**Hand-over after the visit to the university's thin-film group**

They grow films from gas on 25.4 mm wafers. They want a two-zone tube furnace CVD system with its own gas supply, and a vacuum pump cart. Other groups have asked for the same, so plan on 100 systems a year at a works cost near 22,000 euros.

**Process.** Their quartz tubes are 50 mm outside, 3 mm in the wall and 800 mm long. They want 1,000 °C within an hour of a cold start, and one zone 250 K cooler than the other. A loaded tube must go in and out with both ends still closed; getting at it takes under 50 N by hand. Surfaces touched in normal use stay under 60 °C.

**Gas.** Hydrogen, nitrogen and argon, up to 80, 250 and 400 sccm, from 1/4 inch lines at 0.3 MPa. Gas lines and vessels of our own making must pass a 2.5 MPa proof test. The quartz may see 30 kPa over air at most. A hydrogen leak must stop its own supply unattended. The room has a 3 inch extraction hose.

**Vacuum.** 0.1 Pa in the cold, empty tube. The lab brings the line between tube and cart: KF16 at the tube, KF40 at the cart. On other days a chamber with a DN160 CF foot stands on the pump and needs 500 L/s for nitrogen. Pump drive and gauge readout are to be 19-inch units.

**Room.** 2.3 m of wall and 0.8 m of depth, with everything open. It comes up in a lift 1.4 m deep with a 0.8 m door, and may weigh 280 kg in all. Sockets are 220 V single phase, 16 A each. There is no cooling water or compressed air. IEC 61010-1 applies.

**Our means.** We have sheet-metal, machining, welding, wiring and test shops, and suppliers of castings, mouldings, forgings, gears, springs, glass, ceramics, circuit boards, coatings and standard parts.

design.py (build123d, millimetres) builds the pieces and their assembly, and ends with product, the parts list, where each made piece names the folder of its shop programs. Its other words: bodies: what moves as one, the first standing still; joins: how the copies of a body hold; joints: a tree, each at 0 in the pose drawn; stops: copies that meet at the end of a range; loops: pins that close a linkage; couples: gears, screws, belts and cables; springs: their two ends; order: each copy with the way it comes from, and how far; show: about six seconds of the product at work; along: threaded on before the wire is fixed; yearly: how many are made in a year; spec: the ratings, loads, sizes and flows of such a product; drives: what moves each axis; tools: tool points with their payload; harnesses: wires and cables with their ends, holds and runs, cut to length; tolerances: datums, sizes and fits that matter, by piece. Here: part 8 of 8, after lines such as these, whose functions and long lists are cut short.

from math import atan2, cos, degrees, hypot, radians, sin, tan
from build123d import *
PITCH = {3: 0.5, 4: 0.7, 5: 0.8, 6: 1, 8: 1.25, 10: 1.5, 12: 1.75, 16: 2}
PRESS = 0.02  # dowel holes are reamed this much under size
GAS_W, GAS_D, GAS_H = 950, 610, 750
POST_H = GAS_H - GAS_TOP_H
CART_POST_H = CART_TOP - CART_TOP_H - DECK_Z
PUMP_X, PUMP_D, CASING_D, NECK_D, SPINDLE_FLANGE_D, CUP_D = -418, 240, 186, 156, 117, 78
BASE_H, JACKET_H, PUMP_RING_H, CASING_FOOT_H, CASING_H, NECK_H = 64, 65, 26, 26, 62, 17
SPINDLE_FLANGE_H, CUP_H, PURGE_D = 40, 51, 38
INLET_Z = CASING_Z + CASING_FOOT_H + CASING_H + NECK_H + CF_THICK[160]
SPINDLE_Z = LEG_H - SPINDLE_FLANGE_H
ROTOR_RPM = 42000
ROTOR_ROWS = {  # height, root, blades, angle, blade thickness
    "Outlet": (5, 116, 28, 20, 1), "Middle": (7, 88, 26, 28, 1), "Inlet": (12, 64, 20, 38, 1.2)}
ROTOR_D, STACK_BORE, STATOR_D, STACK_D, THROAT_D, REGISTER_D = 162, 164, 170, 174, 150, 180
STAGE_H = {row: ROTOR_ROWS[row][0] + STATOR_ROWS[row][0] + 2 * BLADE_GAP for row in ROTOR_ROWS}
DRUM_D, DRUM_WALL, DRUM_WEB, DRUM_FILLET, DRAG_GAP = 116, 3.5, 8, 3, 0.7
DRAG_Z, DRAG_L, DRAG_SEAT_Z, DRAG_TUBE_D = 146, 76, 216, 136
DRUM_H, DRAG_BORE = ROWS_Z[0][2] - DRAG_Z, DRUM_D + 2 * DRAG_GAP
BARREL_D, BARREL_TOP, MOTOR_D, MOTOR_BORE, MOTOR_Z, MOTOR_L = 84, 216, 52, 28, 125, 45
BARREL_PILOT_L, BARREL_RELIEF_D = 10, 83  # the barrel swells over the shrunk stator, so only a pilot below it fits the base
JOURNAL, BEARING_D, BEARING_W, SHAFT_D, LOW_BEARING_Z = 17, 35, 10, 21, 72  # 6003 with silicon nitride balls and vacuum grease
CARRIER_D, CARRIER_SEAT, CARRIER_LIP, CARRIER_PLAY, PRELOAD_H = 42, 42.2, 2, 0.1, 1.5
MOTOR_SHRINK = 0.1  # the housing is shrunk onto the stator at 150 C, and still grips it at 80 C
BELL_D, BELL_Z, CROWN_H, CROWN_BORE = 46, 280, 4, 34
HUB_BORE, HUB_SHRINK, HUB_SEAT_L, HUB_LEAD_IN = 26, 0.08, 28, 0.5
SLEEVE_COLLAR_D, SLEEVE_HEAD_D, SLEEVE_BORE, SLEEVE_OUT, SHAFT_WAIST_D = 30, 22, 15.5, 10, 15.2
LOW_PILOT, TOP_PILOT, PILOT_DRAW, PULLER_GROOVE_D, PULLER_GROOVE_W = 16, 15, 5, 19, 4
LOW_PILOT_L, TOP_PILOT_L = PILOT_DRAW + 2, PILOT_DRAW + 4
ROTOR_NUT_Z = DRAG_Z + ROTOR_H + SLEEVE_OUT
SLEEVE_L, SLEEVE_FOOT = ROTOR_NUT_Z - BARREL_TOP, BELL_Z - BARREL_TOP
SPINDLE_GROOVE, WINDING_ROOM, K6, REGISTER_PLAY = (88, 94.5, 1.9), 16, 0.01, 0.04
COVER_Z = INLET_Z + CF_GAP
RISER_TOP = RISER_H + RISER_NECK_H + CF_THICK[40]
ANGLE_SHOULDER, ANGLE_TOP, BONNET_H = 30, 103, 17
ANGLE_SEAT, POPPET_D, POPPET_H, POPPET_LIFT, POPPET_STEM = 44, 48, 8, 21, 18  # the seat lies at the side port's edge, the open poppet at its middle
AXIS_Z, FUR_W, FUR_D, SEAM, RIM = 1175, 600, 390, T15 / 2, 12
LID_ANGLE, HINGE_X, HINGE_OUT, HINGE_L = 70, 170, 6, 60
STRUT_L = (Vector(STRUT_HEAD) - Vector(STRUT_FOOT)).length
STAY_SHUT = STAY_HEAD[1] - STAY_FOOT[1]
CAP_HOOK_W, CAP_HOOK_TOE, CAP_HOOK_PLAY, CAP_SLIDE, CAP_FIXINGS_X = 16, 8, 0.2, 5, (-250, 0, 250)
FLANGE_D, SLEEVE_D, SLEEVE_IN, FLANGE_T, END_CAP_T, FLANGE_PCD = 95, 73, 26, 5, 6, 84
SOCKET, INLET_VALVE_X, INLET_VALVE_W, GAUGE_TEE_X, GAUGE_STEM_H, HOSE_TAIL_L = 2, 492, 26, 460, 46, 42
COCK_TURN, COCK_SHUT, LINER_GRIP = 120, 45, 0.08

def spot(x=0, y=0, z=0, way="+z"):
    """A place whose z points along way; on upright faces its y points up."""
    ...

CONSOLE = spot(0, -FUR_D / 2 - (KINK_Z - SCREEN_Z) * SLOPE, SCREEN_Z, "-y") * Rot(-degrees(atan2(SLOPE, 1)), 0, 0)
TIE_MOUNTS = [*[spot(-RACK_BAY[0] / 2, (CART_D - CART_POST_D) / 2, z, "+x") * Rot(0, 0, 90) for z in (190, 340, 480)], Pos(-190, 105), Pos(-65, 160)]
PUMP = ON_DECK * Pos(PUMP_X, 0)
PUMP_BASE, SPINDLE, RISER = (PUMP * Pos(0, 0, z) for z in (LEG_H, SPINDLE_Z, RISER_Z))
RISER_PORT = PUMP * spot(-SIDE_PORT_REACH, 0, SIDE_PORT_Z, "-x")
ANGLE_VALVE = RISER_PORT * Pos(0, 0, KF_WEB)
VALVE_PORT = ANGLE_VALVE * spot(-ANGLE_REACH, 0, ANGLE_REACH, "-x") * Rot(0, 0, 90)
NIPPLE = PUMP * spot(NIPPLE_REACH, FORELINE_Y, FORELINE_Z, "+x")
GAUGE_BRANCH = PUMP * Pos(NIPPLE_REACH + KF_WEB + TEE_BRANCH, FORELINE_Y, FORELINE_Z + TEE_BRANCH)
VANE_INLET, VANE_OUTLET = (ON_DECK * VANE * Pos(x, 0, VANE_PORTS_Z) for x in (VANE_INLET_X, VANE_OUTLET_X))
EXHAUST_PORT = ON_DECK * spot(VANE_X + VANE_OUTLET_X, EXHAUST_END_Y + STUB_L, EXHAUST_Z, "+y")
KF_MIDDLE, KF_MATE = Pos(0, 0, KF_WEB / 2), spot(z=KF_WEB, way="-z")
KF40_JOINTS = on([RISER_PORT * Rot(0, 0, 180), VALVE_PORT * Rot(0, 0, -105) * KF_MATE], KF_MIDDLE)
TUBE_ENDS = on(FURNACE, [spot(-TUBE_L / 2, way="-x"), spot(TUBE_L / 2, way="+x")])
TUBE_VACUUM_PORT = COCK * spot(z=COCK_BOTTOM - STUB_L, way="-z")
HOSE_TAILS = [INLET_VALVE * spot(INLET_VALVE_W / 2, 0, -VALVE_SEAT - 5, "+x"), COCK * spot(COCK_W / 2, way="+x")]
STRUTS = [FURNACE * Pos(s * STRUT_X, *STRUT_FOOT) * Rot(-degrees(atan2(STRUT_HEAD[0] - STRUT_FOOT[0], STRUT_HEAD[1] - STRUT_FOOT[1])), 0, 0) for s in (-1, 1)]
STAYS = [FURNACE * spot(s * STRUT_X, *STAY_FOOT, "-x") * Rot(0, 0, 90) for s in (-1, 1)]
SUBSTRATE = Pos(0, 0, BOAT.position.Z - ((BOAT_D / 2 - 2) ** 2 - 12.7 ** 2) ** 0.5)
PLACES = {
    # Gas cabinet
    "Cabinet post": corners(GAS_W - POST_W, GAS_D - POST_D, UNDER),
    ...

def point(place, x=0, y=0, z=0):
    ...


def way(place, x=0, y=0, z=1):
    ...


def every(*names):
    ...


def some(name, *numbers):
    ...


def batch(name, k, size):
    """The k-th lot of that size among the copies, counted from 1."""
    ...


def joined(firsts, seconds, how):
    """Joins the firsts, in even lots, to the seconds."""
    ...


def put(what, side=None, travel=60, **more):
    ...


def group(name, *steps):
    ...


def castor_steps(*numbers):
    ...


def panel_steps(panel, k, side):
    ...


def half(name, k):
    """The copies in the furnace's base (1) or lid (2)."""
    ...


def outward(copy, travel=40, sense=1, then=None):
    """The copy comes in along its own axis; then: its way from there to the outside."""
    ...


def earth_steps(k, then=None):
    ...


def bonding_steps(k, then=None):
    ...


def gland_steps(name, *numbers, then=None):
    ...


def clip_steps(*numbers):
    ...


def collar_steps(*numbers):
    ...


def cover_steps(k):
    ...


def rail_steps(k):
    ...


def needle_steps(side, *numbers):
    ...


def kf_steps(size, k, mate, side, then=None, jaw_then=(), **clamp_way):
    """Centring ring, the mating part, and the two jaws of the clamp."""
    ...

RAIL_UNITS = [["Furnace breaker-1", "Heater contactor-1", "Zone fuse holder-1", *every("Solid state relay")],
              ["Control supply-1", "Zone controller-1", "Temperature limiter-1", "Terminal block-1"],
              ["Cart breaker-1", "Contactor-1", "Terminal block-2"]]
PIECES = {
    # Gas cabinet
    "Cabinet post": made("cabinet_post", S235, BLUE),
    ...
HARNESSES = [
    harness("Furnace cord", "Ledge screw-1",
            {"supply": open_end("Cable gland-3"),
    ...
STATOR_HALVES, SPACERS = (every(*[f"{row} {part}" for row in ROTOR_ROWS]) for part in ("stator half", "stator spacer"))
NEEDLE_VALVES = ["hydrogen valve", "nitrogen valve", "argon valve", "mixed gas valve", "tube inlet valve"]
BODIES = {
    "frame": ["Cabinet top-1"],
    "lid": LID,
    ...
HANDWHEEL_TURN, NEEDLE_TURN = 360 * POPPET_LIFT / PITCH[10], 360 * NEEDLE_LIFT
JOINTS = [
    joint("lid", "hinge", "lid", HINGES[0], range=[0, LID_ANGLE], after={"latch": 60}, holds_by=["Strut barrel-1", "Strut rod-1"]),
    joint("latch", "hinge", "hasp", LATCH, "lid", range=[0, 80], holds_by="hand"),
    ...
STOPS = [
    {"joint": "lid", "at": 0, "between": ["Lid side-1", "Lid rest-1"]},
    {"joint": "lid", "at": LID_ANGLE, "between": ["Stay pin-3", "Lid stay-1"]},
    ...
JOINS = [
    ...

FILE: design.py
    *joined(every("Switch bracket", "Switch striker"), ["Furnace side-1", "Lid side-1"], "weld"),
    *joined(every("Plate post"), some("Furnace side", 2, 1), "weld"),
    *joined(every("Cap tab", "Cap hook"), "Lid cap-1", "weld"),
    *joined(every("Lid rest"), "Furnace body-1", "weld"),
    *joined(every("Rubber foot"), "Furnace body-1", "glue"),
    *joined(every("Rubber foot"), "Cabinet top-1", "rests"),
    ["Drip tray-1", "Cart deck-1", "rests"],
    # Chamber and tube: TIG
    *joined(every("Shell end"), every("Inner shell"), "weld"),
    *[[f"Coil link-{3 * z + k}", f"Heating coil-{4 * z + k + n}", "weld"] for z in range(4) for k in (1, 2, 3) for n in (0, 1)],
    *[[f"Coil tail-{2 * z + k}", f"Heating coil-{4 * z + n}", "weld"] for z in range(4) for k, n in ((1, 1), (2, 4))],
    *joined(every("Heater terminal"), every("Coil tail"), "clamp"),
    *joined(every("Tail packing"), every("Lower heater block", "Upper heater block"), "glue"),
    *[["Quartz tube-1", seat, "rests"] for seat in every("End block")],
    *joined(every("Heat plug", "Sample boat"), "Quartz tube-1", "rests"),
    ["Substrate-1", "Sample boat-1", "rests"],
    *joined(every("Plug hook"), every("Heat plug"), "linked"),
    *joined(["Flange cap-1", "Gauge stem-1", "Relief boss-1", "Inlet valve body-1"], "Inlet pipe-1", "weld"),
    *joined(["Outlet pipe-1", "Hose tail-1", "KF16 stub-3"], "Outlet valve body-1", "weld"),
    ["Gas flange-1", "Inlet valve body-1", "weld"],
    ["Outlet pipe-1", "Flange cap-2", "weld"],
    *joined(every("Liner pin", "Stop pin", "Ball detent"), "Outlet valve cover-1", "press"),
    ["Outlet valve liner-1", "Outlet valve body-1", "press"],
    ["Outlet valve lever-1", "Outlet valve plug-1", "press"],
    *joined(every("Valve bar"), every("Valve needle"), "press"),
    *joined(every("Tank cap", "Tank bottom", "Tank saddle"), "Tank shell-1", "weld"),

    # Gas lines: each fitting's nut swages two ferrules onto the tube, and can be undone
    *joined(some("Tube connector", 1, 3, 5, 8), [*batch("Supply tube", 1, 3), "Outlet tube-1"], "crimp"),
    *joined(every("Gas filter") * 2, [*batch("Supply tube", 1, 3), "Hydrogen tube-1", *some("Supply tube", 4, 5)], "crimp"),
    ["Shut-off valve-1", "Hydrogen tube-1", "crimp"],
    *joined(every("Bulkhead union"), ["Shut-off valve-1", *some("Supply tube", 4, 5), "Outlet tube-1", "Relief valve-1"], "crimp"),
    *joined(some("Tube connector", 2, 4, 6), every("Feed tube"), "crimp"),
    *joined(every("Flow controller"), every("Feed tube"), "crimp"),
    *joined(every("Flow controller"), every("Check valve"), "crimp"),
    *joined(some("Tube connector", 10, 11, 7, 12, 9, 13), every("Header tube", "Tank tube"), "crimp"),
    # Vacuum parts: TIG
    *joined(every("Cover flange", "Riser port"), "Riser-1", "weld"),
    *joined(every("Valve port", "Valve bellows", "Foreline nipple"), every("Angle valve body", "Valve bonnet", "Foreline block"), "weld"),
    *joined(["Gauge branch-1", "Bellows cuff-1"], "Foreline tee-1", "weld"),
    *joined(every("Bellows cuff"), "Foreline bellows-1", "weld"),
    *joined(["KF25 stub-1", "Bellows cuff-2"], "Foreline pipe-1", "weld"),
    *joined(some("KF16 stub", 1, 2), "Exhaust pipe-1", "weld"),
    *[join for jaw in ("clamp", "jaw") for size, flanges in (
        (40, every("Riser port", "Angle valve body", "Valve port", "KF40 blank")),
        (25, every("Foreline nipple", "Foreline tee", "KF25 stub", "Vane pump")),
        (16, ["Gauge branch-1", "Pirani gauge-1", "KF16 stub-1", "Vane pump-1"])) for join in joined(flanges, every(f"KF{size} {jaw}"), "clamp")],
    *joined(every("Motor rotor", "Bearing inner ring", "Rotor sleeve"), "Rotor shaft-1", "press"),
    ["Turbo rotor-1", "Rotor sleeve-1", "press"],
    ["Socket potting-1", "Motor socket-1", "glue"],
    *joined(every("Motor stator", "Guide pin", "Handwheel pin"), every("Spindle housing", "Valve bonnet", "Handwheel"), "press"),
    # Instruments and switchgear. Standoffs, nuts and pressed studs are self-clinching: the sheet flows into their undercut
    *joined(every("Readout standoff"), "Gas panel-1", "press"),
    *joined(every("Flow knob"), every("Potentiometer spindle"), "press"),
    *joined(every("Gauge standoff"), "Gauge panel-1", "press"),
    *joined(every("Screen stud"), "Screen plate-1", "weld"),
    *joined(every("Plate stud"), every("Plate post"), "press"),
    *joined(every("Hold-down nut"), "Furnace body-1", "press"),
    *joined(every("Earth stud"), every("Furnace body", "Lid back", "Gas shelf", "Drive chassis", "Gauge chassis", "Gas shelf", "Gas shelf", "Furnace body"), "press"),
    *joined(every("Bonding stud"), [*every("Gas panel", "Port panel", "Rear cover", "Cart rear panel"), *some("Cart post", 4, 4),
                                    *every("Drive chassis", "Cart rear panel", "Lid cap")], "weld"),
    *[join for part in ("Flow display", "Toggle switch", "Pilot lamp", "Flow potentiometer") for join in joined(every(part), every("Readout board"), "solder")],
    *joined(every("Vacuum display", "Gauge key"), "Gauge board-1", "solder"),
    *joined(every("Display mask", "Left key mask", "Right key mask"), "Gauge panel-1", "glue"),
    *joined(every("Screen glass", "Dial glass"), every("Touch screen", "Dial gauge"), "glue"),
    *joined(every("Dial gauge", "Gas power switch"), "Gas panel-1", "snap"),
    *joined(every("Start button", "Stop button", "Inverter keypad"), "Drive panel-1", "snap"),
    *joined(every("Mains inlet", "Gauge power switch", "Touch screen", "Mains switch"), every("Port panel", "Gauge chassis", "Gauge panel", "Screen plate", "Rear cover"), "snap"),
    *joined(every("Cart inlet"), ["Drive chassis-1", "Cart rear panel-1", "Cart rear panel-1"], "snap"),
    *joined(every("Tie mount"), [*["Cart post-2"] * 3, *["Cart deck-1"] * 2, *["Port panel-1"] * 2], "glue"),
    ["Lid switch-1", "Switch bracket-1", "snap"],
    *[join for rail, units in zip(every("DIN rail"), RAIL_UNITS) for join in joined(units, rail, "snap")],
]

CABINET_ORDER = [
    put(every("Cabinet post")),
    put(every("Cabinet sill", "Cabinet mid rail", "Cabinet side rail"), "+z", POST_H),
    put(every("Long bearer"), "+z"),
    put(every("Cross bearer"), "+z"),
    put("Cabinet top-1", "+z"),
    put(every("Hold-down pad"), "+z"),
    put("Cabinet floor-1", "-y", GAS_D),
    put(some("Castor pad", 1, 2, 3, 4), "-z"),
    *[put(batch("Panel tab", k, 4), side) for k, side in enumerate(("-y", "+y", "-y", "+y", "-x", "+x"), 1)],
    *castor_steps(1, 2, 3, 4),
    group("header", put("Gas header-1"), put(every("Check valve"), "-y"), put("Tube connector-10", "-x"), put("Header tube-1", "-x")),
    group("tank", put("Tank shell-1"), put("Tank cap-1", "-y"), put("Tank bottom-1", "+y"), put("Tank saddle-1", "-z"), put(some("Tube connector", 11, 12, 13), "-y"),
          put("Relief valve-1", "+y")),
    group("shelf", put("Gas shelf-1"), *earth_steps(3), *earth_steps(6), *earth_steps(7), put([*every("Flow controller"), "Power supply-1"], "+z"),
          put("@header", "+y"), put("@tank", "+y"), put(every("Gas part screw"), "-z", 20),
          *[put(f"{name}-{k}", path=[[0, 0, 5], [x, 0, 0]]) for name in ("Saddle washer", "Saddle nut") for k, x in ((1, -40), (2, 40))]),
    put("@shelf", path=[[0, 0, 5], [0, -GAS_D, 0]]),
    put(every("Shelf screw"), "+z", 20),
    *[group(f"valve {k}", put(f"Panel valve body-{k}"), *[outward(c) for c in batch("Tube connector", k, 2)]) for k in (1, 2, 3, 4)],
    *[group(f"readout {k}", put(f"Readout board-{k}"), put([f"Flow display-{k}", f"Toggle switch-{k}", f"Pilot lamp-{k}"], "-y"),
            put([f"Flow potentiometer-{k}", f"Potentiometer spindle-{k}"], "-y")) for k in (1, 2, 3)],
    group("gas panel", put("Gas panel-1"), *bonding_steps(1), put(every("Readout standoff"), "-y"), put("Readout fascia-1", "-y"),
          put("Gas power switch-1", "-y"), put(every("Dial gauge", "Dial pointer", "Dial glass"), "-y"),
          put("Tube connector-9", "+y"), *[put(f"@readout {k}", "+y") for k in (1, 2, 3)], put(every("Readout screw"), "+y", 20),
          put(every("Toggle nut", "Potentiometer nut"), "-y"), put(every("Flow knob", "Flow knob grip"), "-y"),
          *[put(f"@valve {k}", "+y") for k in (1, 2, 3, 4)], put(every("Panel valve nut"), "-y"), *needle_steps("-y", 1, 2, 3, 4),
          put(every("Feed tube"), "-z", 20), put("Outlet tube-1", "+x", 20), put([*batch("Supply tube", 1, 3), *every("Tank tube")], "+y"),
          put(every("Gas filter"), "+y"), put(["Hydrogen tube-1", *some("Supply tube", 4, 5)], "+y"), put("Shut-off valve-1", "+y")),
    put("@gas panel", "-y", GAS_D),
    put(batch("Panel screw", 1, 4), "-y", 20),
    group("port panel", put("Port panel-1"), put("Extraction spigot-1", "+y"), *bonding_steps(2), put(every("Bulkhead union"), "-y"), put(every("Bulkhead nut"), "+y"),
          put(every("Ferrule nut"), "+y"), put("Mains inlet-1", "+y"), put(["Hydrogen detector-1", *some("Tie mount", 6, 7)], "-y"), put(every("Detector screw"), "+y")),
    *panel_steps("@port panel", 2, "+y"),
    *panel_steps("Lower panel-1", 3, "-y"),
    *panel_steps("Lower panel-2", 4, "+y"),
]

# The shaft is pressed by its foot into the upper bearing, whose inner ring stands on a tube; only then does the cup shut the spindle.
# The rotor is drawn on and trimmed; the stator halves then slide in between its rows, and a spacer drops over each pair.
STATOR_STEPS = [step for k, spacer in enumerate(SPACERS) for step in (put(STATOR_HALVES[2 * k], "-y", 100), put(STATOR_HALVES[2 * k + 1], "+y", 100), put(spacer, "+z", 140))]
CART_ORDER = [
    *[group(f"carrier {k}", put(f"Bearing carrier-{k}"), put(f"Damping ring-{2 * k - 1}", "-z"), put(f"Damping ring-{2 * k}", "+z")) for k in (1, 2)],
    group("shaft", put("Rotor shaft-1"), put("Motor rotor-1", "-z", 110), put(["Bearing inner ring-1", "Bearing outer ring-1"], "-z")),
    group("cup", put("Bearing cup-1"), put("Cup seal-1", "+z"), put("Bearing wave spring-1", "+z"), put("@carrier 1", "+z")),
    group("spindle", put("Spindle housing-1"), put("Motor stator-1", "-z", 120), put("Socket seal-1", "+y"), put("Motor socket-1", "+y"), put(every("Socket screw"), "+y"),
          put("Socket potting-1", in_place="poured"), put("@carrier 2", "+z"), put(["Bearing inner ring-2", "Bearing outer ring-2"], "+z"), put("Bearing retainer-1", "+z"),
          put(every("Retainer washer"), "+z"), put(every("Retainer screw"), "+z"), put("@shaft", "-z", 320), put("@cup", "-z"), put(every("Cup screw"), "-z"),
          put("Spindle seal-1", "+z", 280)),
    group("bladed rotor", put("Rotor sleeve-1"), put("Turbo rotor-1", "+z", 220)),
    group("foreline elbow", put("Foreline block-1"), put("Foreline nipple-1", "+x"), put("Block seal-1", "-y")),
    group("manifold", put("Cover flange-1"), put("Riser-1", "+z"), put("Riser port-1", "-x")),
    group("turbopump", put("Pump base-1"), put("@spindle", "-z", 280), put(every("Spindle screw"), "-z"), put("Housing seal-1", "+z", 210),
          put("Pump jacket-1", "+z", 210), put("Drag stator-1", "+z", 240), put("Housing seal-2", "+z", 150), put("@bladed rotor", "+z", 240), put("Rotor nut-1", "+z"),
          *STATOR_STEPS, put("Stack ring-1", "+z"), put("Pump ring-1", "+z", 150), put("Housing seal-3", "+z", 130),
          put("Pump casing-1", "+z", 130), put(every("Tie bolt"), "-z", 180), put(every("Pump leg"), "-z"),
          put("Purge seal-1", "-y"), put("Purge plug-1", "-y"), put("@foreline elbow", "+y"), put(every("Block screw"), "+y"), put("Inlet screen-1", "+z"),
          put("CF160 gasket-1", "+z"), put("@manifold", "+z"),
          *[put(nut, way(place, 1, 0, 0), 30) for nut, place in zip(every("CF160 nut"), PLACES["CF160 nut"])], put(every("CF160 bolt"), "+z"),
          put("CF40 gasket-1", "+z"), put("Ion gauge-1", "+z"),
          *[put(nut, way(place, 1, 0, 0), 30) for nut, place in zip(every("CF40 nut"), PLACES["CF40 nut"])], put(every("CF40 screw"), "+z")),
    group("valve insert", put("Valve bonnet-1"), put("Valve spindle-1", "+x", 120), put("Guide pin-1", "+z", 20), put("Valve bellows-1", "+x"),
          put("Valve poppet-1", "+x"), put("Poppet seal-1", "+x"), put("Bonnet seal-1", "+x", 80)),
    group("angle valve", put("Angle valve body-1"), put("Valve port-1", "+y"), put("@valve insert", "-x", 80), put(every("Bonnet screw"), "-x"),
          put("Thrust bush-1", "-x"), put("Handwheel-1", "-x"), put("Handwheel pin-1", "+z")),
    group("foreline", put("Foreline tee-1"), put("Gauge branch-1", "+z"), put("Bellows cuff-1", "+x"), put("Foreline bellows-1", "+x"),
          put("Bellows cuff-2", "+x"), put("Foreline pipe-1", "+x"), put("KF25 stub-1", "-z")),
    group("exhaust", put("Exhaust pipe-1"), put("KF16 stub-1", "-z"), put("KF16 stub-2", "+y")),
    group("cart fan", put("Fan bracket-1"), put(["Fan frame-3", "Fan impeller-3"], "+x"), put(batch("Fan screw", 3, 4), "-x"), put(batch("Fan nut", 3, 4), "+x")),
    group("pump drive", put("Drive chassis-1"), put("Drive panel-1", "-y"), *earth_steps(4), *bonding_steps(7), *rail_steps(3), put("Inverter-1", "+z", 180),
          put(batch("Module screw", 1, 4), "-z"), put(every("Start button", "Stop button", "Run lamp", "Fault lamp"), "-y"), put(every("Lamp nut"), "+y", 45),
          put(every("Inverter keypad", "Keypad mat", "Keypad display"), "-y"), put("Cart inlet-1", "+y"), *gland_steps("Panel socket", 1, 2, 3), *cover_steps(1)),
    group("gauge board", put("Gauge board-1"), put(every("Vacuum display", "Gauge key"), "-y")),
    group("gauge unit", put("Gauge chassis-1"), put("Gauge panel-1", "-y"), put(every("Gauge standoff"), "-y"), *earth_steps(5),
          put(every("Display mask", "Left key mask", "Right key mask"), "-y"), put("@gauge board", path=[[0, 30, 0], [0, 0, 100]]),
          put(every("Gauge board screw"), path=[[0, 25, 0], [0, 0, 100]]), put("Gauge power switch-1", "-y"), put("Mains inlet-2", "+y"),
          put(["Power supply-2", "Ion module-1"], "+z", 100), put(batch("Module screw", 2, 4), "-z"), *gland_steps("Collector socket", 1),
          *gland_steps("Panel socket", 4, 5), *cover_steps(2)),
    group("left panel", put("Cart left panel-1"), *gland_steps("Cable gland", 4, 5)),
    group("cart rear", put("Cart rear panel-1"), *bonding_steps(4), *bonding_steps(8), put(some("Cart inlet", 2, 3), "+y")),
    group("cart", put("Cart deck-1"), put(every("Deck rail"), "-z"), put(every("Leg bearer"), "-z"), put(some("Castor pad", 5, 6, 7, 8), "-z"), put(every("Cart post"), "+z"),
          put(every("Left rack rail", "Right rack rail"), "+z", CART_POST_H), put(every("Chassis runner"), "+z", 400), put(every("Cart bearer"), "+z"),
          put("Cart top-1", "+z"), *[put(batch("Panel tab", k, 4), side) for k, side in ((7, "-x"), (8, "+x"), (9, "+y"))], *castor_steps(5, 6, 7, 8),
          *[outward(mount, 20, then=[0, 150, 0]) for mount in every("Tie mount")[:len(TIE_MOUNTS)]], *bonding_steps(5, [0, 150, 0]), *bonding_steps(6, [0, 150, 0]),
          put("@cart fan", "-x", 100), put(every("Bracket screw"), "+z", 20), put(every("Rubber mount"), "+z", 20),
          put(every("Bracket washer", "Mount washer"), "-z", 20), put(every("Bracket nut", "Mount nut"), "-z", 20), put("Drip tray-1", "+x", 520), put("Vane pump-1", "+x", 520),
          put(every("Vane pump washer"), "+z", 14), put(every("Vane pump screw"), "+z", 15),
          *kf_steps(25, 2, "@foreline", "+z", then=[-350, 0, 0]), *kf_steps(16, 2, "@exhaust", "+z", then=[0, 350, 0]),
          *kf_steps(16, 1, "Pirani gauge-1", "+z", jaw_then=[[0, 0, 60], [0, 200, 0]]), *panel_steps("@left panel", 7, "-x"),
          *kf_steps(25, 1, "@turbopump", "-x", path=[[0, -30, 0], [0, 0, 100], [0, 200, 0]]), put(every("Leg washer"), "-z", 30), put(every("Leg screw"), "-z", 30),
          *kf_steps(40, 1, "@angle valve", "-x", turn={"at": point(KF40_JOINTS[0]), "axis": [1, 0, 0], "angle": 90}, path=[[0, 130, 0]]),
          *kf_steps(40, 2, "KF40 blank-1", "+y"),
          put("@pump drive", "-y", 360), put("@gauge unit", "-y", 360), put(every("Blank panel", "Filler panel"), "-y"), put(every("Rack screw"), "-y", 20),
          *panel_steps("Cart right panel-1", 8, "+x"), *panel_steps("@cart rear", 9, "+y")),
    put("@cart", "-y", GAS_D),
]

FURNACE_ORDER = [
    *[group(f"heater {z}", put(block), put(batch("Heating coil", z, 4), side, 220),
            put([f"Coil link-{3 * z - 1}", *batch("Coil tail", z, 2)], side, 30), put(some("Coil link", 3 * z - 2, 3 * z), other, 30), put(batch("Tail packing", z, 2), side, 30))
      for z, (block, side, other) in enumerate(zip(every("Lower heater block", "Upper heater block"), ("+x", "-x", "-x", "+x"), ("-x", "+x", "+x", "-x")), 1)],
    *[group(name, put(f"Inner shell-{k}"), put(half("Shell end", k), down, 130), put(f"@heater {2 * k - 1}", up, 150), put(f"@heater {2 * k}", up, 150),
            put([f"Zone divider-{k}", *every(ends)], up, 130), put(half("Vent strip", k), up), put(half("Shell screw", k), up, 20),
            put(half("Heater terminal", k), down), put(half("Terminal screw", k), down), *more)
      for k, name, ends, up, down, more in (
          (1, "lower chamber", "End block", "+z", "-z", [put(every("Thermocouple"), "-z", 100), put(every("Thermocouple screw"), "-z")]),
          (2, "upper chamber", "Lid end block", "-z", "+z", []))],
    *[group(f"plate post {k}", put(f"Plate post-{k}"), put(batch("Plate stud", k, 2), "-y")) for k in (1, 2)],
    group("switchgear", put("Switchgear plate-1"), *rail_steps(1), *rail_steps(2)),
    group("console", put("Screen plate-1"), put(every("Screen stud"), way(CONSOLE, z=-1)), put(every("Power button", "Power button cap"), way(CONSOLE)),
          outward("Power button nut-1")),
    group("rear cover", put("Rear cover-1"), *bonding_steps(3), *[put([f"Fan frame-{k}", f"Fan impeller-{k}"], "-y") for k in (1, 2)], put(batch("Fan screw", 1, 8), "+y"),
          put(batch("Fan nut", 1, 8), "-y"), put("Mains switch-1", "+y"), *gland_steps("Cable gland", 3)),
    group("cap", put("Lid cap-1"), put(every("Cap tab", "Cap hook"), "-z"), *bonding_steps(9)),
    group("lid shell", put(every("Lid front", "Lid back")), put("Lid side-1", "-x"), put(["Lid brace-1", *half("Ledge", 2)], "+x", FUR_W), put("Lid side-2", "+x"),
          put([*half("Strut pin", 2), *half("Stay pin", 2), "Switch striker-1"], "-z", 80), *earth_steps(2), *gland_steps("Cable gland", 2), put("Lid handle-1", "-y"),
          *[put(every(name), path=[[0, 40, 0], [0, 0, 100]]) for name in ("Handle plate", "Handle screw")], *collar_steps(3, 4), put("@upper chamber", "-z", 160),
          put(half("Ledge washer", 2), "-z", 20), put(half("Ledge screw", 2), "-z", 20)),
    group("inlet flange", put("Inlet pipe-1"), put("Relief boss-1", "+y"), put("Flange cap-1", "+x"), put("Gauge stem-1", "+z"), put("Inlet valve body-1", "-x"),
          put("Gas flange-1", "-x"), put("Relief valve-2", "+y"), *needle_steps("+y", 5), put("Tube gauge-1", "+z")),
    group("plug", put("Outlet valve plug-1"), put("Plug seal-1", "+z")),
    group("liner", put("Outlet valve liner-1"), put("Tube port seal-1", "-x"), put("Exhaust port seal-1", "+x")),
    group("valve cover", put("Outlet valve cover-1"), put(every("Stop pin", "Ball detent"), "+z"), put("Liner pin-1", "-z"), put("Valve cover seal-1", "-z")),
    group("outlet flange", put("Outlet pipe-1"), put("Flange cap-2", "-x"), put("Outlet valve body-1", "+x"), put("Hose tail-1", "+x"), put("KF16 stub-3", "-z"),
          put("@liner", "+z"), put("@plug", "+z"), put("Plug washer-1", "+z"), put("Plug spring-1", "+z"), put("@valve cover", "+z"), put(every("Valve cover screw"), "+z"),
          put("Outlet valve knob-1", "+z"), put("Knob set screw-1", "+y"), put("Outlet valve lever-1", "+x")),
    *[group(f"heat plug {k}", put(f"Heat plug-{k}"), put(f"Plug hook-{k}", in_place="threaded")) for k in (1, 2)],
    group("tube", put("Quartz tube-1"), put(["Sample boat-1"], "+x", 460), put("Substrate-1", path=[[0, 0, 10], [460, 0, 0]]),
          *[step for k, side, end in ((1, "-x", "@inlet flange"), (2, "+x", "@outlet flange")) for step in (
              put(f"@heat plug {k}", side, 180), put(f"Flange sleeve-{k}", side), put(f"Tube seal-{2 * k - 1}", side), put(f"Pressure ring-{k}", side),
              put(f"Tube seal-{2 * k}", side), put(f"Tube buffer-{k}", side), put(end, side), put(batch("Flange screw", k, 3), side, 14))]),
    group("furnace", put(every("Furnace body", "Furnace back")), put("Furnace side-1", "-x"), put(["Partition-1", *half("Ledge", 1)], "+x", FUR_W),
          put("Furnace side-2", "+x"), put([*half("Strut pin", 1), *half("Stay pin", 1), *every("Lid rest", "Switch bracket")], "+z", 150), put("Lid switch-1", "+z"),
          *[put(f"@plate post {k}", "+y", 220) for k in (1, 2)],
          put(every("Hold-down nut"), path=[[0, 0, 40], [0, 400, 0]]), *earth_steps(1, [0, 100, 0]), *earth_steps(8, [0, 100, 0]),
          put(every("Rubber foot"), "-z"), *gland_steps("Cable gland", 1, then=[0, 0, 100]), outward("Small gland-1", 30, then=[0, 400, 0]),
          *collar_steps(1, 2), put("Latch keeper-1", "-y"), put(half("Latch screw", 1), "-y", 20),
          put("@console", way(CONSOLE)), put(every("Screen nut"), way(CONSOLE, z=-1), 12),
          put("@switchgear", "+y", 220), *[outward(f"Small gland-{k}", 30, then=[0, 400, 0]) for k in (2, 3, 4)], put(every("Small gland nut"), "+z", 160),
          put(every("Plate nut"), "+y", 200), put(every("Touch screen", "Screen glass"), way(CONSOLE)),
          put("@lower chamber", "+z", 160), put(half("Ledge washer", 1), "+z", 20), put(half("Ledge screw", 1), "+z", 20),
          put("@rear cover", "+y"), put(every("Rear cover screw"), "+y", 20), put("@tube", "+z"), put("@lid shell", "+z", 130),
          *[put([f"Base hinge leaf-{k}", f"Lid hinge leaf-{k}"], "+y") for k in (1, 2)], put(every("Hinge screw"), "+y", 20),
          put(every("Latch base", "Latch hasp"), "-y"), *[put(f"Latch screw-{k}", path=[[0, -8.5, 0], [0, 0, -14], [x, 0, 0]]) for k, x in ((3, -40), (4, 40))],
          *[put(f"Lid stay-{k}", path=[[x, 0, 0], [0, 0, 320]]) for k, x in ((1, 9), (2, -9))], *clip_steps(2, 4, 6, 8),
          *[put([f"Strut barrel-{k}", f"Strut rod-{k}"], path=[[x, 0, 0], [0, 35, 0], [0, 0, 320]]) for k, x in ((1, 9), (2, -9))], *clip_steps(1, 3, 5, 7),
          put("@cap", path=[[-CAP_SLIDE, 0, 0], [0, 0, 60]]), put(every("Cap screw"), "+y", 20)),
    put("@furnace", "+z", 100),
    *[put(f"{name}-{k}", path=[[0, 0, -70], [x, 0, 0]]) for name in ("Hold-down washer", "Hold-down screw") for k, x in ((1, -320), (2, 320))],
    *panel_steps("Cabinet side panel-1", 5, "-x"),
    *panel_steps("Cabinet side panel-2", 6, "+x"),
]

VACUUM_SIDE = every("Pump base", "Pump jacket", "Pump ring", "Pump casing", "Spindle housing", "Bearing cup", "Drag stator", "Cover flange", "Riser", "Riser port",
                    "Angle valve body", "Valve port", "Valve bonnet", "Valve poppet", "Foreline block", "Foreline nipple", "Foreline tee", "Foreline pipe", "Quartz tube", "Flange cap",
                    "Inlet pipe", "Outlet pipe", "Outlet valve body")

# The rotor runs true by its two journals, the two bearing carriers, their seats and the register between them. Three more registers, each H7 on h7,
# centre the drag stator: they take 0.18 of the drag gap at worst, the carriers' play 0.1 and the drum's growth 0.14.
# A rotor 60 K warmer than its stator takes 0.08 more, and 0.2 stays open.
TOP_JOURNAL, TOP_SEAT, LOW_SEAT = BARREL_TOP - BEARING_W / 2 - LOW_BEARING_Z, BARREL_TOP - BEARING_W / 2 - SPINDLE_Z, LOW_BEARING_Z + BEARING_W / 2 - SPINDLE_Z
HUB_SEAT = BELL_Z + HUB_SEAT_L / 2 - DRAG_Z
SHAFT_SEATS = ((JOURNAL + K6, BEARING_W / 2), (JOURNAL + K6, TOP_JOURNAL), (LOW_PILOT + PRESS, BARREL_TOP + LOW_PILOT_L / 2 - LOW_BEARING_Z),
               (TOP_PILOT + PRESS, ROTOR_NUT_Z - TOP_PILOT_L + PILOT_DRAW / 2 - LOW_BEARING_Z))


def fit(d, z, band, **more):
    return {"at": [d / 2, 0, z], "size": band, **more}


def registers(bore_d, *features):
    """A ring of the pump's housing: it stands on its underside, centred by that bore."""
    return {"general": "ISO 2768-mK", "datums": [[PUMP_D / 2 - 3, 0, 0], [bore_d / 2, 0, 1]], "features": [fit(bore_d, 1, "H7"), *features]}


TOLERANCES = {
    "Rotor shaft": {"general": "ISO 2768-fH", "datums": [[JOURNAL / 2 + 1, 0, BEARING_W], [(JOURNAL + K6) / 2, 0, BEARING_W / 2]],
                    "features": [fit(d, z, "js5", ra=0.4) for d, z in SHAFT_SEATS]},
    "Rotor sleeve": {"general": "ISO 2768-fH", "datums": [[LOW_PILOT / 2 + 1, 0, 0], [LOW_PILOT / 2, 0, LOW_PILOT_L / 2]],
                     "features": [fit(LOW_PILOT, LOW_PILOT_L / 2, "H6"), fit(TOP_PILOT, SLEEVE_L - TOP_PILOT_L / 2, "H6"),
                                  fit(HUB_BORE + HUB_SHRINK, SLEEVE_FOOT + HUB_SEAT_L / 2, "js5", ra=0.4)]},
    "Spindle housing": {"general": "ISO 2768-mK", "datums": [[CUP_D / 2 - 2, 0, 0], [MOTOR_D / 2, 0, LOW_SEAT]],
                        "features": [fit(CARRIER_SEAT, TOP_SEAT, "H7", ra=0.8), fit(MOTOR_D, LOW_SEAT, "H7", ra=0.8),
                                     fit(MOTOR_D - MOTOR_SHRINK, MOTOR_Z + MOTOR_L / 2 - SPINDLE_Z, "H7"), fit(BARREL_D - REGISTER_PLAY, SPINDLE_FLANGE_H + BARREL_PILOT_L / 2, "h7")]},
    "Bearing cup": {"general": "ISO 2768-mK", "datums": [[CUP_D / 2 - 2, 0, 0], [(MOTOR_D - REGISTER_PLAY) / 2, 0, LOW_SEAT]],
                    "features": [fit(CARRIER_SEAT, LOW_SEAT, "H7", ra=0.8), fit(MOTOR_D - REGISTER_PLAY, LOW_SEAT, "h7")]},
    "Pump base": registers(BARREL_D, fit(REGISTER_D - REGISTER_PLAY, BASE_H + 1, "h7")),
    "Pump jacket": registers(REGISTER_D, fit(REGISTER_D - REGISTER_PLAY, JACKET_H + 1, "h7"), fit(STACK_D, JACKET_H - 10, "H7")),
    "Pump ring": registers(REGISTER_D, fit(REGISTER_D - REGISTER_PLAY, PUMP_RING_H + 1, "h7"), fit(STACK_D, PUMP_RING_H / 2, "H7")),
    "Pump casing": registers(REGISTER_D, fit(STACK_D, CASING_FOOT_H, "H8")),
    "Drag stator": {"general": "ISO 2768-mK", "datums": [[STATOR_D / 2, 0, DRAG_SEAT_Z - DRAG_Z], [(STACK_D - REGISTER_PLAY) / 2, 0, DRAG_L]],
                    "features": [fit(STACK_D - REGISTER_PLAY, DRAG_L, "h7"), {"at": [0, 0, DRAG_L / 2], "d": DRAG_BORE, "size": "H8"}]},
    "Bearing carrier": {"general": "ISO 2768-fH", "datums": [[BEARING_D / 2 - 1, 0, 0], [BEARING_D / 2, 0, BEARING_W / 2]],
                        "features": [{"at": [BEARING_D / 2, 0, BEARING_W / 2], "size": "H7", "ra": 0.8}]},
    "Turbo rotor": {"general": "ISO 2768-fH", "datums": [[SLEEVE_COLLAR_D / 2, 0, BELL_Z - DRAG_Z], [HUB_BORE / 2, 0, HUB_SEAT]],
                    "features": [fit(HUB_BORE, HUB_SEAT, "H6", ra=0.8), fit(DRUM_D, DRAG_L / 2, "h8", ra=0.8)]},
    **{f"{row} stator spacer": {"general": "ISO 2768-fH", "datums": [[STATOR_D / 2, 0, 0]],
                                "features": [fit(STACK_D - 0.1, STAGE_H[row] / 2, "h8"), {"at": [STACK_D / 2 - 1, 0, STAGE_H[row]], "place": 0.06}]}
       for row in ROTOR_ROWS},
}

product = {
    "name": "Dual-zone tube furnace CVD system with vacuum pump cart",
    "yearly": 100,
    "pieces": PIECES,
    "bodies": BODIES,
    "joins": JOINS,
    "joints": JOINTS,
    "stops": STOPS,
    "loops": [
        *[{"between": [f"strut barrel {k}", "lid"], "at": point(place, z=STRUT_L), "axis": [1, 0, 0]} for k, place in enumerate(STRUTS, 1)],
        *[{"between": [f"stay {k}", "lid"], "type": "slot", "at": point(place, STAY_SHUT), "axis": [1, 0, 0], "along": [0, 0, 1]} for k, place in enumerate(STAYS, 1)],
    ],
    "couples": [{"follows": "poppet lift", "drive": "isolation valve", "ratio": PITCH[10] / 360, "between": ["Valve poppet-1", "Valve spindle-1"], "left": True}],
    # The bellows is welded to the poppet as well as to the bonnet, and seals the stem
    "springs": [{"copy": "Valve bellows-1", "from": ["frame", point(ANGLE_VALVE, z=ANGLE_TOP - 2)], "to": ["poppet", point(ANGLE_VALVE, z=ANGLE_SEAT + POPPET_H)]}],
    "harnesses": HARNESSES,
    "tolerances": TOLERANCES,
    "drives": [
        {"joint": "turbo rotor", "by": ["Motor stator-1", "Motor rotor-1"], "rated": 0.095, "peak": 0.19, "speed": 6 * ROTOR_RPM, "brake": False},
        *[{"joint": f"fan {k}", "by": [f"Fan frame-{k}", f"Fan impeller-{k}"], "rated": 0.008, "peak": 0.015, "speed": 6 * 2600, "brake": False} for k in (1, 2, 3)],
    ],
    "tools": [{"on": "Sample boat-1", "at": point(SUBSTRATE), "payload_kg": 0.1}],
    "order": [*CABINET_ORDER, *FURNACE_ORDER, *CART_ORDER],
    "show": [
        {"move": {"latch": 60}, "seconds": 0.4},
        {"move": {"lid": LID_ANGLE}, "seconds": 1.5},
        {"move": {"lid": 0}, "seconds": 1.3},
        {"move": {"latch": 0}, "seconds": 0.3},
        {"move": {"outlet valve": COCK_TURN, "isolation valve": HANDWHEEL_TURN, "turbo rotor": 1440, "fan 3": 720}, "seconds": 1.5},
        {"move": {**{name: 720 for name in NEEDLE_VALVES}, **{f"flow setting {k}": 40 * k for k in (1, 2, 3)}, "tank pressure": -40,
                  "turbo rotor": 4320, "fan 1": 1440, "fan 2": 1440, "fan 3": 2160}, "seconds": 1.5, "steady": True},
    ],
    "spec": {
        "size": [2045, 680, 1359],
        "grams": 225000,
        "volts": 220, "watts": 4100, "rpm": ROTOR_RPM, "range_c": [20, 1100], "mbar": 4.4e-5, "bake_c": 100, "bar": 3, "meets": ["H2", "N2", "Ar"],
        "hot": {coil: 1200 for coil in every("Heating coil", "Coil link")} | {wire: 600 for wire in every("Coil tail", "Plug hook")},
        "flows": [
            *[{"of": gas, "bar": 3, "in": point(port, z=10), "out": point(PLACES["Bulkhead union"][3], z=10),
               "open": {f"{gas} valve": NEEDLE_TURN, "mixed gas valve": NEEDLE_TURN}, "shut": {f"{gas} valve": 0}}
              for gas, port in zip(("hydrogen", "nitrogen", "argon"), PLACES["Bulkhead union"])],
            {"of": "argon", "bar": 0.2, "in": point(HOSE_TAILS[0], z=HOSE_TAIL_L - 6), "out": point(HOSE_TAILS[1], z=HOSE_TAIL_L - 3),
             "open": {"tube inlet valve": NEEDLE_TURN}, "shut": {"tube inlet valve": 0}},
            {"of": "vacuum", "bar": 1, "in": point(HOSE_TAILS[0], z=HOSE_TAIL_L - 6), "out": point(TUBE_VACUUM_PORT, z=-6),
             "open": {"tube inlet valve": NEEDLE_TURN, "outlet valve": COCK_TURN}, "shut": {"tube inlet valve": NEEDLE_TURN, "outlet valve": COCK_SHUT}},
            {"of": "vacuum", "bar": 1, "in": point(VALVE_PORT, z=-6), "out": point(EXHAUST_PORT, z=-6), "open": {"isolation valve": HANDWHEEL_TURN},
             "shut": {"isolation valve": 0}},
        ],
        "loads": [{"in": "Tank shell-1", "bar": 30}, {"joint": "isolation valve", "newton_metres": 1.5}],
        "vacuum": VACUUM_SIDE,
        "wetted": every("Supply tube", "Hydrogen tube", "Feed tube", "Header tube", "Tank tube", "Outlet tube", "Gas header", "Tank shell", "Tank cap", "Tank bottom", "Panel valve body",
                        "Valve needle", "Inlet valve body", "Quartz tube"),
        "mates": [[copy, name, point(place), way(place)] for copy, name, place in (
            ("Pump casing-1", "CF160 flange", PUMP * Pos(0, 0, INLET_Z)),
            ("Cover flange-1", "CF160 flange", PUMP * spot(z=COVER_Z, way="-z")),
            ("Riser-1", "CF40 flange", RISER * Pos(0, 0, RISER_TOP)),
            ("Riser port-1", "KF40 flange", RISER_PORT),
            ("Angle valve body-1", "KF40 flange", RISER_PORT * KF_MATE),
            ("Valve port-1", "KF40 flange", VALVE_PORT),
            ("Foreline nipple-1", "KF25 flange", NIPPLE),
            ("KF25 stub-1", "KF25 flange", VANE_INLET * KF_MATE),
            ("Gauge branch-1", "KF16 flange", GAUGE_BRANCH),
            ("KF16 stub-2", "KF16 flange", EXHAUST_PORT),
            ("KF16 stub-3", "KF16 flange", TUBE_VACUUM_PORT),
            ("Gas flange-1", "KF16 flange", HOSE_TAILS[0] * Pos(0, 0, HOSE_TAIL_L)),
            ("Flange sleeve-2", "quick coupling 50", TUBE_ENDS[1] * spot(z=-SLEEVE_IN, way="-z")))],
    },
}
